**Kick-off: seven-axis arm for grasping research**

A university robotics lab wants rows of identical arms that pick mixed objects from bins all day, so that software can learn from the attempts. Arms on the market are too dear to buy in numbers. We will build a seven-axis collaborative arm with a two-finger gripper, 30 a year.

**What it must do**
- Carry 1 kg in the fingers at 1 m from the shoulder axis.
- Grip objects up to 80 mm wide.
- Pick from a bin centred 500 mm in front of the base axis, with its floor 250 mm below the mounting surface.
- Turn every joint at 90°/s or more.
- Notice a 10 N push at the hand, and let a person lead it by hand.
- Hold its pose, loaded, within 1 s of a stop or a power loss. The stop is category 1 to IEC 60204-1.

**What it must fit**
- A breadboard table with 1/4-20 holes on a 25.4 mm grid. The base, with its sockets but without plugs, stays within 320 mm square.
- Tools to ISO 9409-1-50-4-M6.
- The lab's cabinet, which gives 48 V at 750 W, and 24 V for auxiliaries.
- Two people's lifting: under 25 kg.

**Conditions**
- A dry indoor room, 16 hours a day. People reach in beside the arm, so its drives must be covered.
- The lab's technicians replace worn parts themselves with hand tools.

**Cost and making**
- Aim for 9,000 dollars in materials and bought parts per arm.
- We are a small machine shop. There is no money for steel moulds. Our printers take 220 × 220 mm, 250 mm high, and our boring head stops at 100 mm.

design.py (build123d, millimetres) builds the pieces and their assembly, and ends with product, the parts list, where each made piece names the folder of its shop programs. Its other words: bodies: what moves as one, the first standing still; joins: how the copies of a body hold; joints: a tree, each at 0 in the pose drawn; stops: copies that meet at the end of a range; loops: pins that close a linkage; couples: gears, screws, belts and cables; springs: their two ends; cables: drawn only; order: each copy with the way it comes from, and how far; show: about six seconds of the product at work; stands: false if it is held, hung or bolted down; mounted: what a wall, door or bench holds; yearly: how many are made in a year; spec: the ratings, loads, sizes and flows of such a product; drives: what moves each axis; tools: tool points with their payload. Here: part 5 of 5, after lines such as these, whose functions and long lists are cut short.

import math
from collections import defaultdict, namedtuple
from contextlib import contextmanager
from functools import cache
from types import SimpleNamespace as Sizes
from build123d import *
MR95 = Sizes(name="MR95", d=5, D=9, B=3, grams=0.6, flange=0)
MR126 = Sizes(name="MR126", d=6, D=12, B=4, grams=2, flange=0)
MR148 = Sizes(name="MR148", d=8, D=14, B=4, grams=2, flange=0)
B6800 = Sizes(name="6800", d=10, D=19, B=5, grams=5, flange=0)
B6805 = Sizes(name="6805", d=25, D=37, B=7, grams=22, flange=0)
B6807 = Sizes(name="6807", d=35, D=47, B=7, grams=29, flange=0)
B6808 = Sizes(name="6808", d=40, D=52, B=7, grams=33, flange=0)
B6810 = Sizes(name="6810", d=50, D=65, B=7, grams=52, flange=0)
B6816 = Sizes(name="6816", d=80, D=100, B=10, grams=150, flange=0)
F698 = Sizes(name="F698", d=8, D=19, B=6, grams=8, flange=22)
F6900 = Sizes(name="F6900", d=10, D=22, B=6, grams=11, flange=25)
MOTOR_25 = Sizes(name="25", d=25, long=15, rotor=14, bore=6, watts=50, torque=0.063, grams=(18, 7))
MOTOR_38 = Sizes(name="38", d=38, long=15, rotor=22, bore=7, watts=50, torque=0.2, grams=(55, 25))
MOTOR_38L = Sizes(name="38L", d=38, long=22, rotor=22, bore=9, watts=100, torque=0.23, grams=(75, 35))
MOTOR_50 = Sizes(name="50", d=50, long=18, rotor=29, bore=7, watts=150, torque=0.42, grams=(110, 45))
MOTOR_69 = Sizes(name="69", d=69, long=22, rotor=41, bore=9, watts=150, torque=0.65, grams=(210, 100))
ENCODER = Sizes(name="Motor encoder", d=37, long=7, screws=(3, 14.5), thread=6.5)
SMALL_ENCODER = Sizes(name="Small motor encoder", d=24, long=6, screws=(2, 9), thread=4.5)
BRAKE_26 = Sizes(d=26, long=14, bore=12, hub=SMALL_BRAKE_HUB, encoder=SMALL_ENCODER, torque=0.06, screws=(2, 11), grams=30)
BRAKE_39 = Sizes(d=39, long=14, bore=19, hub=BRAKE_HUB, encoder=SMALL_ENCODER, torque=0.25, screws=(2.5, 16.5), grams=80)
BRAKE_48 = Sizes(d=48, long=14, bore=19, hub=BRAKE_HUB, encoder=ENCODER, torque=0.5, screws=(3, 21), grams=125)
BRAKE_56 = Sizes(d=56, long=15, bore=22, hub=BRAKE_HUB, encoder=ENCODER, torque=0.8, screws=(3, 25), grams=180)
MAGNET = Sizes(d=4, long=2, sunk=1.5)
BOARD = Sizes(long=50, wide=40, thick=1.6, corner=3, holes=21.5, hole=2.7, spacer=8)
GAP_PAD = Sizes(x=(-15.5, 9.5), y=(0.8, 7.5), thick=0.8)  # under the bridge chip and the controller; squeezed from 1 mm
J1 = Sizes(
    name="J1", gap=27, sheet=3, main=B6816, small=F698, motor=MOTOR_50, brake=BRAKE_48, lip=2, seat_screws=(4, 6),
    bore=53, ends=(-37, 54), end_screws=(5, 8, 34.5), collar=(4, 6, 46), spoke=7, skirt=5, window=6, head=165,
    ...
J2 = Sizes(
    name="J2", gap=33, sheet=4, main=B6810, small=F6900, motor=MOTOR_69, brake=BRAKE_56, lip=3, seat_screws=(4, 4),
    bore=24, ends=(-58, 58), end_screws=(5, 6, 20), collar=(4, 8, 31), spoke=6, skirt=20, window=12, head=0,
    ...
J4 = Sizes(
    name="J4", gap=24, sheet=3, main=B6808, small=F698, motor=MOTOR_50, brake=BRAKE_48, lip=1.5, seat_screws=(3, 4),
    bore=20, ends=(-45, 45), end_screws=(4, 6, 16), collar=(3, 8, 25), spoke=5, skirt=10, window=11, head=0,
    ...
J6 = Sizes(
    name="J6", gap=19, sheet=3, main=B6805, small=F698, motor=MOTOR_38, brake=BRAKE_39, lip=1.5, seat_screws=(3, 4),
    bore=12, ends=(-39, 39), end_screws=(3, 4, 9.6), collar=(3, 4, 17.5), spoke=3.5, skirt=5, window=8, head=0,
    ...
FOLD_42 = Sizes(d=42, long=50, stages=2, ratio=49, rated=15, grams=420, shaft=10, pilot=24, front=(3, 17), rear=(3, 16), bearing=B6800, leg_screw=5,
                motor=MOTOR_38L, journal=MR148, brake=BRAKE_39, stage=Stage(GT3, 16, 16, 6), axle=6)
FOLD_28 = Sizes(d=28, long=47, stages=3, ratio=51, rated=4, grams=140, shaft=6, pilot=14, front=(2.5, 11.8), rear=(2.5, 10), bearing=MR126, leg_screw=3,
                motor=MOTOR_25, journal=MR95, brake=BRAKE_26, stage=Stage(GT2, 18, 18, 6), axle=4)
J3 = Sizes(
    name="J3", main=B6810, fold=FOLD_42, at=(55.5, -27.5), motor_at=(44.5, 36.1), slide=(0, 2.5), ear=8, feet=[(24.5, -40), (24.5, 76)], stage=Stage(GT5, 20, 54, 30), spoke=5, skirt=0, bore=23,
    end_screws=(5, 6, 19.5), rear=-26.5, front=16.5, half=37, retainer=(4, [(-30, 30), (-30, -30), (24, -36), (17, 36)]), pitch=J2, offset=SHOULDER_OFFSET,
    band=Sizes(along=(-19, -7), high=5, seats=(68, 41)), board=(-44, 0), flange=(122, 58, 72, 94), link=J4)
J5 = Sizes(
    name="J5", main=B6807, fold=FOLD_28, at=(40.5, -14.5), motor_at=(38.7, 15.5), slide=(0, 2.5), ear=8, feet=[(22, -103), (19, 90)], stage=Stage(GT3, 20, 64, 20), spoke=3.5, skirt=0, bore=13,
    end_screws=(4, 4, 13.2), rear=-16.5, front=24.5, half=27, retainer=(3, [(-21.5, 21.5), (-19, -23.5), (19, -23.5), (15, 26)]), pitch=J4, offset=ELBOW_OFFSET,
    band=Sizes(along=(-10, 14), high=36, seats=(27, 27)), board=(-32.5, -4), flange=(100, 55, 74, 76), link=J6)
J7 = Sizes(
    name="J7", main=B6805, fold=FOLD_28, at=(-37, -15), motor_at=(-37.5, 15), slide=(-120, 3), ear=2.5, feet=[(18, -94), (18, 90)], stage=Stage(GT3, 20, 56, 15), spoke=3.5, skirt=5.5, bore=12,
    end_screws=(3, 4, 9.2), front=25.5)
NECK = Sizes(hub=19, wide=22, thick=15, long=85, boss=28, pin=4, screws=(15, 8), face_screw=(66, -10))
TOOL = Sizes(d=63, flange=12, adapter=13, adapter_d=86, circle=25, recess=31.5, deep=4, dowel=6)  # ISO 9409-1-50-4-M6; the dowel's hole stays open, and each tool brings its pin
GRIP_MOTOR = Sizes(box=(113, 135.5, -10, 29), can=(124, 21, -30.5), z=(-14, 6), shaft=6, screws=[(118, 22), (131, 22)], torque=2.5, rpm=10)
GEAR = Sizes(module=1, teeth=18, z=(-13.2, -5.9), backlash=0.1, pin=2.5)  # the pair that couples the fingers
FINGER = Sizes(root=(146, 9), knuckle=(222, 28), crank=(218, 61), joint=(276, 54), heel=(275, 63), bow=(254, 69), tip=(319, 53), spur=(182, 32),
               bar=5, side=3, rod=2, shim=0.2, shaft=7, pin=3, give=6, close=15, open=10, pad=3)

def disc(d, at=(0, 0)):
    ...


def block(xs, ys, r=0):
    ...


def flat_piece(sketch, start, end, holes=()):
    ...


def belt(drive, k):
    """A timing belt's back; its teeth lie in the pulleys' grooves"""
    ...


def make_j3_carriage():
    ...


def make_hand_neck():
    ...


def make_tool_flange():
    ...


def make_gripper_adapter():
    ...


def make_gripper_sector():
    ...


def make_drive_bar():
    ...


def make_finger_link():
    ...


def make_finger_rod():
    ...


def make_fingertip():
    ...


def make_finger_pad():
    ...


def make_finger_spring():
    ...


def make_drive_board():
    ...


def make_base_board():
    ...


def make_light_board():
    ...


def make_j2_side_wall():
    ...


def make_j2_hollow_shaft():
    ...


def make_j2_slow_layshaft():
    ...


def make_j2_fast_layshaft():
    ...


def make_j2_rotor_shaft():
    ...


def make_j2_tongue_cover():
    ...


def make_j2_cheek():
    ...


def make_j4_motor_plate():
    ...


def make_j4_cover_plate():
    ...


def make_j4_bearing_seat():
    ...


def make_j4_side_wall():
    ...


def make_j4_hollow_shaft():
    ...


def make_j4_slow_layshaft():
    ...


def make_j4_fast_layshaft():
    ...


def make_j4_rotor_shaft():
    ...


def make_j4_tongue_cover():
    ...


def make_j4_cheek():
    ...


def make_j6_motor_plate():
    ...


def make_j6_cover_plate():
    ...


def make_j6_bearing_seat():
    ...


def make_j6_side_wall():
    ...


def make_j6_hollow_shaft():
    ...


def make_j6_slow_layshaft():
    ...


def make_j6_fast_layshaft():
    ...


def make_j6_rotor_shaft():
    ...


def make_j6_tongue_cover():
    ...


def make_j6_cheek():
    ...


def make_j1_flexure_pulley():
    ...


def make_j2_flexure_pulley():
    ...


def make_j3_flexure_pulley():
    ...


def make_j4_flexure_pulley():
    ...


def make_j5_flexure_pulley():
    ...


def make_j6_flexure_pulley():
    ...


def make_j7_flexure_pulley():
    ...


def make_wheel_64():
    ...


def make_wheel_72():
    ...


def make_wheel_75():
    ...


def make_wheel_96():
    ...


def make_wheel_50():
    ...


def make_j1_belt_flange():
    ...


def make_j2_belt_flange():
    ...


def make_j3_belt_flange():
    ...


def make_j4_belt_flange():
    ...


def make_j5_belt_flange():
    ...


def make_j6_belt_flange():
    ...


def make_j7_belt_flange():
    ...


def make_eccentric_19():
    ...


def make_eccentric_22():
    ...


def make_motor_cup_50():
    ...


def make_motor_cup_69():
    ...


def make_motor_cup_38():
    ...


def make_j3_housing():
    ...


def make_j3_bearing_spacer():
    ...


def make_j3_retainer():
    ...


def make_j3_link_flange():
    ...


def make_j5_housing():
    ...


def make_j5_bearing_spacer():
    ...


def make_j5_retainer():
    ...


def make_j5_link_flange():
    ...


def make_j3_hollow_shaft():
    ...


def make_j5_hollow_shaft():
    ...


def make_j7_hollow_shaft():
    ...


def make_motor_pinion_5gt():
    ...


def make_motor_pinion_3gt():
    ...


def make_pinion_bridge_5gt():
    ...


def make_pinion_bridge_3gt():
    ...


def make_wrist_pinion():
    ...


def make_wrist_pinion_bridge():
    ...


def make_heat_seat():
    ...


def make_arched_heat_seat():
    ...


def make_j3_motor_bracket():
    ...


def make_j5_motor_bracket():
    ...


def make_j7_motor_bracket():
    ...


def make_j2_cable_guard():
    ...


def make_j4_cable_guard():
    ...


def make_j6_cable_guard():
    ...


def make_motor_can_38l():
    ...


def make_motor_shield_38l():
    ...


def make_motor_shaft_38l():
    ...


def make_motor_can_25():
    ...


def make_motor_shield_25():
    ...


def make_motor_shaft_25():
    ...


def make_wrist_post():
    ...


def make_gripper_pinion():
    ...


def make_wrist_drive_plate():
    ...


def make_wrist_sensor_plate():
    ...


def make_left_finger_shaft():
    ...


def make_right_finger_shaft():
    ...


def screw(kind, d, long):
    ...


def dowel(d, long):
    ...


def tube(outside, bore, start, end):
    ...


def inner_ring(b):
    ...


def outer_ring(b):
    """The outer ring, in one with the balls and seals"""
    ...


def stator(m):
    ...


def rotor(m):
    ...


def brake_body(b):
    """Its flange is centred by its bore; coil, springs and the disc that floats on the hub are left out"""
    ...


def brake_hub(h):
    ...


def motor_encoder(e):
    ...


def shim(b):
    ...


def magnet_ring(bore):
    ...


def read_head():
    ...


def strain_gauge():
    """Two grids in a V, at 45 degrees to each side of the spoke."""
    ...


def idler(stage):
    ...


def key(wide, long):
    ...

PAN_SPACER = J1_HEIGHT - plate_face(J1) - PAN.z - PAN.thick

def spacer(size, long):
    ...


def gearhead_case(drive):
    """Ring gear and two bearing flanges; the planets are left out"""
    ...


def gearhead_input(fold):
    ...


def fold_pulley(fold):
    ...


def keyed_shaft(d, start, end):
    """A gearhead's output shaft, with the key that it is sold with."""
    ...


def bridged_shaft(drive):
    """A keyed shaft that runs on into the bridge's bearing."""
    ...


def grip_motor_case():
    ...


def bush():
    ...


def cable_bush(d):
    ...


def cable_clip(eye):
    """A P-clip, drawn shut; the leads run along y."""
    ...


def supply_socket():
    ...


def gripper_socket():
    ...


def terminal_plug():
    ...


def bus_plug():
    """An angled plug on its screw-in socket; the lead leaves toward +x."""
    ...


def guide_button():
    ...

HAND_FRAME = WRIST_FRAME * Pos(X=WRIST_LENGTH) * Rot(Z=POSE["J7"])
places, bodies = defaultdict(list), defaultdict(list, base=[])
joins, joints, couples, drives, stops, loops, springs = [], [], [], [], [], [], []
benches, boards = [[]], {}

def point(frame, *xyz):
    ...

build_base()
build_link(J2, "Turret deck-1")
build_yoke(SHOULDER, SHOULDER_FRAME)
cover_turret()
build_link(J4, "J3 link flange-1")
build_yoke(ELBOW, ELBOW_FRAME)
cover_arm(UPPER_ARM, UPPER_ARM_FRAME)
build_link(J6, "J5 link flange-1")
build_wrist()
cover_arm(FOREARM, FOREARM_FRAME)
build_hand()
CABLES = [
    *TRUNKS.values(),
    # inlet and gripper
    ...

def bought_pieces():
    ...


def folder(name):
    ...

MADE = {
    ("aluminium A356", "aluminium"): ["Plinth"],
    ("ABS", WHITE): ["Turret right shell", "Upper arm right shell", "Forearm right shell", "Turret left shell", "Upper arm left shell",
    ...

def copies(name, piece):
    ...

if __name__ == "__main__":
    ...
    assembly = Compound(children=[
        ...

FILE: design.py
        *copies("J2 side wall", make_j2_side_wall()),  # J2 side wall
        *copies("J2 hollow shaft", make_j2_hollow_shaft()),  # J2 hollow shaft
        *copies("J2 slow layshaft", make_j2_slow_layshaft()),  # J2 slow layshaft
        *copies("J2 fast layshaft", make_j2_fast_layshaft()),  # J2 fast layshaft
        *copies("J2 rotor shaft", make_j2_rotor_shaft()),  # J2 rotor shaft
        *copies("J2 tongue cover", make_j2_tongue_cover()),  # J2 tongue cover
        *copies("J2 cheek", make_j2_cheek()),  # J2 cheek
        *copies("J4 motor plate", make_j4_motor_plate()),  # J4 motor plate
        *copies("J4 cover plate", make_j4_cover_plate()),  # J4 cover plate
        *copies("J4 bearing seat", make_j4_bearing_seat()),  # J4 bearing seat
        *copies("J4 side wall", make_j4_side_wall()),  # J4 side wall
        *copies("J4 hollow shaft", make_j4_hollow_shaft()),  # J4 hollow shaft
        *copies("J4 slow layshaft", make_j4_slow_layshaft()),  # J4 slow layshaft
        *copies("J4 fast layshaft", make_j4_fast_layshaft()),  # J4 fast layshaft
        *copies("J4 rotor shaft", make_j4_rotor_shaft()),  # J4 rotor shaft
        *copies("J4 tongue cover", make_j4_tongue_cover()),  # J4 tongue cover
        *copies("J4 cheek", make_j4_cheek()),  # J4 cheek
        *copies("J6 motor plate", make_j6_motor_plate()),  # J6 motor plate
        *copies("J6 cover plate", make_j6_cover_plate()),  # J6 cover plate
        *copies("J6 bearing seat", make_j6_bearing_seat()),  # J6 bearing seat
        *copies("J6 side wall", make_j6_side_wall()),  # J6 side wall
        *copies("J6 hollow shaft", make_j6_hollow_shaft()),  # J6 hollow shaft
        *copies("J6 slow layshaft", make_j6_slow_layshaft()),  # J6 slow layshaft
        *copies("J6 fast layshaft", make_j6_fast_layshaft()),  # J6 fast layshaft
        *copies("J6 rotor shaft", make_j6_rotor_shaft()),  # J6 rotor shaft
        *copies("J6 tongue cover", make_j6_tongue_cover()),  # J6 tongue cover
        *copies("J6 cheek", make_j6_cheek()),  # J6 cheek
        *copies("J1 flexure pulley", make_j1_flexure_pulley()),  # J1 flexure pulley
        *copies("J2 flexure pulley", make_j2_flexure_pulley()),  # J2 flexure pulley
        *copies("J3 flexure pulley", make_j3_flexure_pulley()),  # J3 flexure pulley
        *copies("J4 flexure pulley", make_j4_flexure_pulley()),  # J4 flexure pulley
        *copies("J5 flexure pulley", make_j5_flexure_pulley()),  # J5 flexure pulley
        *copies("J6 flexure pulley", make_j6_flexure_pulley()),  # J6 flexure pulley
        *copies("J7 flexure pulley", make_j7_flexure_pulley()),  # J7 flexure pulley
        *copies("Wheel 64", make_wheel_64()),  # Wheel 64
        *copies("Wheel 72", make_wheel_72()),  # Wheel 72
        *copies("Wheel 75", make_wheel_75()),  # Wheel 75
        *copies("Wheel 96", make_wheel_96()),  # Wheel 96
        *copies("Wheel 50", make_wheel_50()),  # Wheel 50
        *copies("J1 belt flange", make_j1_belt_flange()),  # J1 belt flange
        *copies("J2 belt flange", make_j2_belt_flange()),  # J2 belt flange
        *copies("J3 belt flange", make_j3_belt_flange()),  # J3 belt flange
        *copies("J4 belt flange", make_j4_belt_flange()),  # J4 belt flange
        *copies("J5 belt flange", make_j5_belt_flange()),  # J5 belt flange
        *copies("J6 belt flange", make_j6_belt_flange()),  # J6 belt flange
        *copies("J7 belt flange", make_j7_belt_flange()),  # J7 belt flange
        *copies("Eccentric 19", make_eccentric_19()),  # Eccentric 19
        *copies("Eccentric 22", make_eccentric_22()),  # Eccentric 22
        *copies("Motor cup 50", make_motor_cup_50()),  # Motor cup 50
        *copies("Motor cup 69", make_motor_cup_69()),  # Motor cup 69
        *copies("Motor cup 38", make_motor_cup_38()),  # Motor cup 38
        *copies("J3 housing", make_j3_housing()),  # J3 housing
        *copies("J3 bearing spacer", make_j3_bearing_spacer()),  # J3 bearing spacer
        *copies("J3 retainer", make_j3_retainer()),  # J3 retainer
        *copies("J3 link flange", make_j3_link_flange()),  # J3 link flange
        *copies("J5 housing", make_j5_housing()),  # J5 housing
        *copies("J5 bearing spacer", make_j5_bearing_spacer()),  # J5 bearing spacer
        *copies("J5 retainer", make_j5_retainer()),  # J5 retainer
        *copies("J5 link flange", make_j5_link_flange()),  # J5 link flange
        *copies("J3 hollow shaft", make_j3_hollow_shaft()),  # J3 hollow shaft
        *copies("J5 hollow shaft", make_j5_hollow_shaft()),  # J5 hollow shaft
        *copies("J7 hollow shaft", make_j7_hollow_shaft()),  # J7 hollow shaft
        *copies("Motor pinion 5GT", make_motor_pinion_5gt()),  # Motor pinion 5GT
        *copies("Motor pinion 3GT", make_motor_pinion_3gt()),  # Motor pinion 3GT
        *copies("Pinion bridge 5GT", make_pinion_bridge_5gt()),  # Pinion bridge 5GT
        *copies("Pinion bridge 3GT", make_pinion_bridge_3gt()),  # Pinion bridge 3GT
        *copies("Wrist pinion", make_wrist_pinion()),  # Wrist pinion
        *copies("Wrist pinion bridge", make_wrist_pinion_bridge()),  # Wrist pinion bridge
        *copies("Heat seat", make_heat_seat()),  # Heat seat
        *copies("Arched heat seat", make_arched_heat_seat()),  # Arched heat seat
        *copies("J3 motor bracket", make_j3_motor_bracket()),  # J3 motor bracket
        *copies("J5 motor bracket", make_j5_motor_bracket()),  # J5 motor bracket
        *copies("J7 motor bracket", make_j7_motor_bracket()),  # J7 motor bracket
        *copies("J2 cable guard", make_j2_cable_guard()),  # J2 cable guard
        *copies("J4 cable guard", make_j4_cable_guard()),  # J4 cable guard
        *copies("J6 cable guard", make_j6_cable_guard()),  # J6 cable guard
        *copies("Motor can 38L", make_motor_can_38l()),  # Motor can 38L
        *copies("Motor shield 38L", make_motor_shield_38l()),  # Motor shield 38L
        *copies("Motor shaft 38L", make_motor_shaft_38l()),  # Motor shaft 38L
        *copies("Motor can 25", make_motor_can_25()),  # Motor can 25
        *copies("Motor shield 25", make_motor_shield_25()),  # Motor shield 25
        *copies("Motor shaft 25", make_motor_shaft_25()),  # Motor shaft 25
        *copies("J3 carriage", make_j3_carriage()),  # J3 carriage
        *copies("Gripper pinion", make_gripper_pinion()),  # Gripper pinion
        *copies("Gripper sector", make_gripper_sector()),  # Gripper sector
        *copies("Wrist post", make_wrist_post()),  # Wrist post
        *copies("Wrist drive plate", make_wrist_drive_plate()),  # Wrist drive plate
        *copies("Wrist sensor plate", make_wrist_sensor_plate()),  # Wrist sensor plate
        *copies("Hand neck", make_hand_neck()),  # Hand neck
        *copies("Tool flange", make_tool_flange()),  # Tool flange
        *copies("Gripper adapter", make_gripper_adapter()),  # Gripper adapter
        *copies("Left finger shaft", make_left_finger_shaft()),  # Left finger shaft
        *copies("Right finger shaft", make_right_finger_shaft()),  # Right finger shaft
        *copies("Drive bar", make_drive_bar()),  # Drive bar
        *copies("Finger link", make_finger_link()),  # Finger link
        *copies("Finger rod", make_finger_rod()),  # Finger rod
        *copies("Fingertip", make_fingertip()),  # Fingertip
        *copies("Finger pad", make_finger_pad()),  # Finger pad
        *copies("Finger spring", make_finger_spring()),  # Finger spring
        *copies("Drive board", make_drive_board()),  # Drive board
        *copies("Base board", make_base_board()),  # Base board
        *copies("Light board", make_light_board()),  # Light board
        *copies("J1 belt 3", belt(J1, 0)),  # J1 belt 3
        *copies("J1 belt 2", belt(J1, 1)),  # J1 belt 2
        *copies("J1 belt 1", belt(J1, 2)),  # J1 belt 1
        *copies("J2 belt 3", belt(J2, 0)),  # J2 belt 3
        *copies("J2 belt 2", belt(J2, 1)),  # J2 belt 2
        *copies("J2 belt 1", belt(J2, 2)),  # J2 belt 1
        *copies("J4 belt 3", belt(J4, 0)),  # J4 belt 3
        *copies("J4 belt 2", belt(J4, 1)),  # J4 belt 2
        *copies("J4 belt 1", belt(J4, 2)),  # J4 belt 1
        *copies("J6 belt 3", belt(J6, 0)),  # J6 belt 3
        *copies("J6 belt 2", belt(J6, 1)),  # J6 belt 2
        *copies("J6 belt 1", belt(J6, 2)),  # J6 belt 1
        *copies("Motor stator 50", stator(MOTOR_50)),  # Motor stator 50
        *copies("Motor rotor 50", rotor(MOTOR_50)),  # Motor rotor 50
        *copies("Motor stator 69", stator(MOTOR_69)),  # Motor stator 69
        *copies("Motor rotor 69", rotor(MOTOR_69)),  # Motor rotor 69
        *copies("Motor stator 38", stator(MOTOR_38)),  # Motor stator 38
        *copies("Motor rotor 38", rotor(MOTOR_38)),  # Motor rotor 38
        *copies("Motor stator 38L", stator(MOTOR_38L)),  # Motor stator 38L
        *copies("Motor rotor 38L", rotor(MOTOR_38L)),  # Motor rotor 38L
        *copies("Motor stator 25", stator(MOTOR_25)),  # Motor stator 25
        *copies("Motor rotor 25", rotor(MOTOR_25)),  # Motor rotor 25
        *copies("J3 belt", belt(J3, 0)),  # J3 belt
        *copies("J3 short belt", belt(J3, 1)),  # J3 short belt
        *copies("J3 gearhead", gearhead_case(J3)),  # J3 gearhead
        *copies("J3 gearhead shaft", bridged_shaft(J3)),  # J3 gearhead shaft
        *copies("J3 gearhead input", gearhead_input(J3.fold)),  # J3 gearhead input
        *copies("J5 belt", belt(J5, 0)),  # J5 belt
        *copies("J5 short belt", belt(J5, 1)),  # J5 short belt
        *copies("J5 gearhead", gearhead_case(J5)),  # J5 gearhead
        *copies("J5 gearhead shaft", bridged_shaft(J5)),  # J5 gearhead shaft
        *copies("J5 gearhead input", gearhead_input(J5.fold)),  # J5 gearhead input
        *copies("J7 belt", belt(J7, 0)),  # J7 belt
        *copies("J7 short belt", belt(J7, 1)),  # J7 short belt
        *copies("J7 gearhead", gearhead_case(J7)),  # J7 gearhead
        *copies("J7 gearhead shaft", bridged_shaft(J7)),  # J7 gearhead shaft
        *copies("J7 gearhead input", gearhead_input(J7.fold)),  # J7 gearhead input
        *copies("Pulley 3GT", fold_pulley(FOLD_42)),  # Pulley 3GT
        *copies("Pulley 2GT", fold_pulley(FOLD_28)),  # Pulley 2GT
        *copies("Shim 37", shim(B6805)),  # Shim 37
        *copies("Shim 52", shim(B6808)),  # Shim 52
        *copies("Shim 65", shim(B6810)),  # Shim 65
        *copies("Shim 100", shim(B6816)),  # Shim 100
        *copies("Bearing MR95 inner ring", inner_ring(MR95)),  # Bearing MR95 inner ring
        *copies("Bearing MR95 outer ring", outer_ring(MR95)),  # Bearing MR95 outer ring
        *copies("Bearing MR148 inner ring", inner_ring(MR148)),  # Bearing MR148 inner ring
        *copies("Bearing MR148 outer ring", outer_ring(MR148)),  # Bearing MR148 outer ring
        *copies("Bearing MR126 inner ring", inner_ring(MR126)),  # Bearing MR126 inner ring
        *copies("Bearing MR126 outer ring", outer_ring(MR126)),  # Bearing MR126 outer ring
        *copies("Bearing 6800 inner ring", inner_ring(B6800)),  # Bearing 6800 inner ring
        *copies("Bearing 6800 outer ring", outer_ring(B6800)),  # Bearing 6800 outer ring
        *copies("Bearing 6805 inner ring", inner_ring(B6805)),  # Bearing 6805 inner ring
        *copies("Bearing 6805 outer ring", outer_ring(B6805)),  # Bearing 6805 outer ring
        *copies("Bearing 6807 inner ring", inner_ring(B6807)),  # Bearing 6807 inner ring
        *copies("Bearing 6807 outer ring", outer_ring(B6807)),  # Bearing 6807 outer ring
        *copies("Bearing 6808 inner ring", inner_ring(B6808)),  # Bearing 6808 inner ring
        *copies("Bearing 6808 outer ring", outer_ring(B6808)),  # Bearing 6808 outer ring
        *copies("Bearing 6810 inner ring", inner_ring(B6810)),  # Bearing 6810 inner ring
        *copies("Bearing 6810 outer ring", outer_ring(B6810)),  # Bearing 6810 outer ring
        *copies("Bearing 6816 inner ring", inner_ring(B6816)),  # Bearing 6816 inner ring
        *copies("Bearing 6816 outer ring", outer_ring(B6816)),  # Bearing 6816 outer ring
        *copies("Bearing F698 inner ring", inner_ring(F698)),  # Bearing F698 inner ring
        *copies("Bearing F698 outer ring", outer_ring(F698)),  # Bearing F698 outer ring
        *copies("Bearing F6900 inner ring", inner_ring(F6900)),  # Bearing F6900 inner ring
        *copies("Bearing F6900 outer ring", outer_ring(F6900)),  # Bearing F6900 outer ring
        *copies("Brake 26", brake_body(BRAKE_26)),  # Brake 26
        *copies("Brake hub 26", brake_hub(BRAKE_26.hub)),  # Brake hub 26
        *copies("Brake 39", brake_body(BRAKE_39)),  # Brake 39
        *copies("Brake hub 39", brake_hub(BRAKE_39.hub)),  # Brake hub 39
        *copies("Brake 48", brake_body(BRAKE_48)),  # Brake 48
        *copies("Brake hub 48", brake_hub(BRAKE_48.hub)),  # Brake hub 48
        *copies("Brake 56", brake_body(BRAKE_56)),  # Brake 56
        *copies("Brake hub 56", brake_hub(BRAKE_56.hub)),  # Brake hub 56
        *copies("Gripper gearmotor", grip_motor_case()),  # Gripper gearmotor
        *copies("Gripper gearmotor shaft", keyed_shaft(GRIP_MOTOR.shaft, 0, 7)),  # Gripper gearmotor shaft
        *copies("Motor encoder", motor_encoder(ENCODER)),  # Motor encoder
        *copies("Small motor encoder", motor_encoder(SMALL_ENCODER)),  # Small motor encoder
        *copies("Encoder read head", read_head()),  # Encoder read head
        *copies("Strain gauge", strain_gauge()),  # Strain gauge
        *copies("Board spacer", spacer(2.5, BOARD.spacer)),  # Board spacer
        *copies("Gap pad", flat_piece(block(GAP_PAD.x, GAP_PAD.y), 0, GAP_PAD.thick)),  # Gap pad
        *copies("Pan spacer", spacer(3, PAN_SPACER)),  # Pan spacer
        *copies("Supply socket", supply_socket()),  # Supply socket
        *copies("Gripper socket", gripper_socket()),  # Gripper socket
        *copies("Terminal plug", terminal_plug()),  # Terminal plug
        *copies("Guide button", guide_button()),  # Guide button
        *copies("Bush", bush()),  # Bush
        *copies("Encoder magnet", flat_piece(disc(MAGNET.d), 0, MAGNET.long)),  # Encoder magnet
        *copies("Tapping screw", screw("Tapping", 2.2, 6.5)),  # Tapping screw
        *copies("Cross pin", dowel(NECK.pin, 36)),  # Cross pin
        *copies("Finger pin", dowel(FINGER.pin, 12)),  # Finger pin
        *copies("Tool dowel", dowel(TOOL.dowel, 12)),  # Tool dowel
        *copies("Drive pin", dowel(GEAR.pin, 12)),  # Drive pin
        *copies("Bus plug", bus_plug()),  # Bus plug
        *copies("Foot screw", screw("Cap", 6.35, 25.4)),  # Foot screw
        *copies("Foot washer", tube(12, 6.4, 0, 1.6)),  # Foot washer
        *copies("Cable bush 3", cable_bush(3)),  # Cable bush 3
        *copies("Cable bush 6", cable_bush(6)),  # Cable bush 6
        *copies("Cable bush 8", cable_bush(8)),  # Cable bush 8
        *copies("Cable bush 11", cable_bush(11)),  # Cable bush 11
        *copies("Cable bush 12", cable_bush(12)),  # Cable bush 12
        *copies("Cable bush 13", cable_bush(13)),  # Cable bush 13
        *copies("Cable bush 10", cable_bush(10)),  # Cable bush 10
        *copies("Small cable clip", cable_clip(3.5)),  # Small cable clip
        *copies("Cable clip", cable_clip(5)),  # Cable clip
        *copies("Large cable clip", cable_clip(6)),  # Large cable clip
        *copies("Idler 15", idler(J4.stages[1])),  # Idler 15
        *copies("Idler 12", idler(J2.stages[1])),  # Idler 12
        *copies("Idler 9", idler(J2.stages[2])),  # Idler 9
        *copies("Idler 6", idler(J6.stages[1])),  # Idler 6
        *copies("Key 3x14", key(3, 14)),  # Key 3x14
        *copies("Key 3x6", key(3, 6)),  # Key 3x6
        *copies("Key 4x12", key(4, 12)),  # Key 4x12
        *copies("Key 4x8", key(4, 8)),  # Key 4x8
        *copies("Magnet ring 25", magnet_ring(25)),  # Magnet ring 25
        *copies("Magnet ring 28", magnet_ring(28)),  # Magnet ring 28

        *copies("Magnet ring 38", magnet_ring(38)),  # Magnet ring 38
        *copies("Magnet ring 43", magnet_ring(43)),  # Magnet ring 43
        *copies("Magnet ring 53", magnet_ring(53)),  # Magnet ring 53
        *copies("Magnet ring 83", magnet_ring(83)),  # Magnet ring 83
        *copies("Button screw M2.5x5", screw("Button", 2.5, 5)),  # Button screw M2.5x5
        *copies("Button screw M2.5x6", screw("Button", 2.5, 6)),  # Button screw M2.5x6
        *copies("Button screw M2.5x8", screw("Button", 2.5, 8)),  # Button screw M2.5x8
        *copies("Button screw M2.5x14", screw("Button", 2.5, 14)),  # Button screw M2.5x14
        *copies("Button screw M3x5", screw("Button", 3, 5)),  # Button screw M3x5
        *copies("Button screw M3x6", screw("Button", 3, 6)),  # Button screw M3x6
        *copies("Button screw M3x8", screw("Button", 3, 8)),  # Button screw M3x8
        *copies("Button screw M3x10", screw("Button", 3, 10)),  # Button screw M3x10
        *copies("Button screw M3x12", screw("Button", 3, 12)),  # Button screw M3x12
        *copies("Button screw M3x22", screw("Button", 3, 22)),  # Button screw M3x22
        *copies("Button screw M3x25", screw("Button", 3, 25)),  # Button screw M3x25
        *copies("Button screw M3x30", screw("Button", 3, 30)),  # Button screw M3x30
        *copies("Button screw M4x8", screw("Button", 4, 8)),  # Button screw M4x8
        *copies("Button screw M4x10", screw("Button", 4, 10)),  # Button screw M4x10
        *copies("Button screw M4x12", screw("Button", 4, 12)),  # Button screw M4x12
        *copies("Button screw M5x12", screw("Button", 5, 12)),  # Button screw M5x12
        *copies("Button screw M5x16", screw("Button", 5, 16)),  # Button screw M5x16
        *copies("Button screw M5x20", screw("Button", 5, 20)),  # Button screw M5x20
        *copies("Button screw M5x40", screw("Button", 5, 40)),  # Button screw M5x40
        *copies("Cap screw M2x6", screw("Cap", 2, 6)),  # Cap screw M2x6
        *copies("Cap screw M2x10", screw("Cap", 2, 10)),  # Cap screw M2x10
        *copies("Cap screw M3x8", screw("Cap", 3, 8)),  # Cap screw M3x8
        *copies("Cap screw M3x10", screw("Cap", 3, 10)),  # Cap screw M3x10
        *copies("Cap screw M3x12", screw("Cap", 3, 12)),  # Cap screw M3x12
        *copies("Cap screw M4x10", screw("Cap", 4, 10)),  # Cap screw M4x10
        *copies("Cap screw M4x12", screw("Cap", 4, 12)),  # Cap screw M4x12
        *copies("Cap screw M4x16", screw("Cap", 4, 16)),  # Cap screw M4x16
        *copies("Cap screw M4x20", screw("Cap", 4, 20)),  # Cap screw M4x20
        *copies("Cap screw M5x12", screw("Cap", 5, 12)),  # Cap screw M5x12
        *copies("Cap screw M5x16", screw("Cap", 5, 16)),  # Cap screw M5x16
        *copies("Cap screw M5x20", screw("Cap", 5, 20)),  # Cap screw M5x20
        *copies("Cap screw M6x16", screw("Cap", 6, 16)),  # Cap screw M6x16
        *copies("Set screw M4x12", screw("Set", 4, 12)),  # Set screw M4x12
        *copies("Sunk screw M3x6", screw("Sunk", 3, 6)),  # Sunk screw M3x6
        *copies("Sunk screw M3x10", screw("Sunk", 3, 10)),  # Sunk screw M3x10
        *copies("Sunk screw M3x14", screw("Sunk", 3, 14)),  # Sunk screw M3x14
        *copies("Dowel 2x8", dowel(2, 8)),  # Dowel 2x8
        *copies("Dowel 3x8", dowel(3, 8)),  # Dowel 3x8
        *copies("Dowel 3x10", dowel(3, 10)),  # Dowel 3x10
        *copies("Dowel 4x10", dowel(4, 10)),  # Dowel 4x10
        *copies("Dowel 4x16", dowel(4, 16)),  # Dowel 4x16
        *copies("Dowel 5x12", dowel(5, 12)),  # Dowel 5x12
        *copies("Dowel 5x16", dowel(5, 16)),  # Dowel 5x16
    ])

product = {
    "name": "Seven-axis belt-driven collaborative arm with two-finger gripper",
    "yearly": 30,
    "pieces": {name: {"folder": folder(name), "material": material, "finish": finish} for (material, finish), names in MADE.items() for name in names} | bought_pieces(),
    "bodies": dict(bodies), "joins": joins, "joints": joints, "couples": couples, "drives": drives,
    "stops": stops, "loops": loops, "springs": springs, "cables": CABLES, "order": benches[0],
    "tools": [{"on": "Gripper rear case-1", "at": point(HAND_FRAME, FINGER.tip[0] - 15, 0, 0), "payload_kg": 1}],  # midway between the tips' pads
    "show": [
        {"move": {"grip": -12}, "seconds": 0.7},
        {"move": {"J2": -54, "J3": 14, "J4": -6, "J5": 69, "J6": 84, "J7": -21}, "seconds": 1.6},
        {"move": {"J1": -60, "J3": 40, "J7": 10}, "seconds": 1},
        {"move": {"J2": -22, "J3": 14, "J4": 20, "J5": 110, "J6": 22, "J7": -32}, "seconds": 1},
        {"move": {"grip": 5}, "seconds": 0.9},
        {"move": {"J1": 0, "J2": 0, "J3": 0, "J4": 0, "J5": 0, "J6": 0, "J7": 0, "grip": 0}, "seconds": 1.5}],
    "stands": False, "mounted": ["Plinth-1", *[f"Foot screw-{k}" for k in range(1, 5)]],
    "spec": {"grams": 19000, "volts": 48, "watts": 750, "mates": [["Tool flange-1", "PCD 50"]]},
}
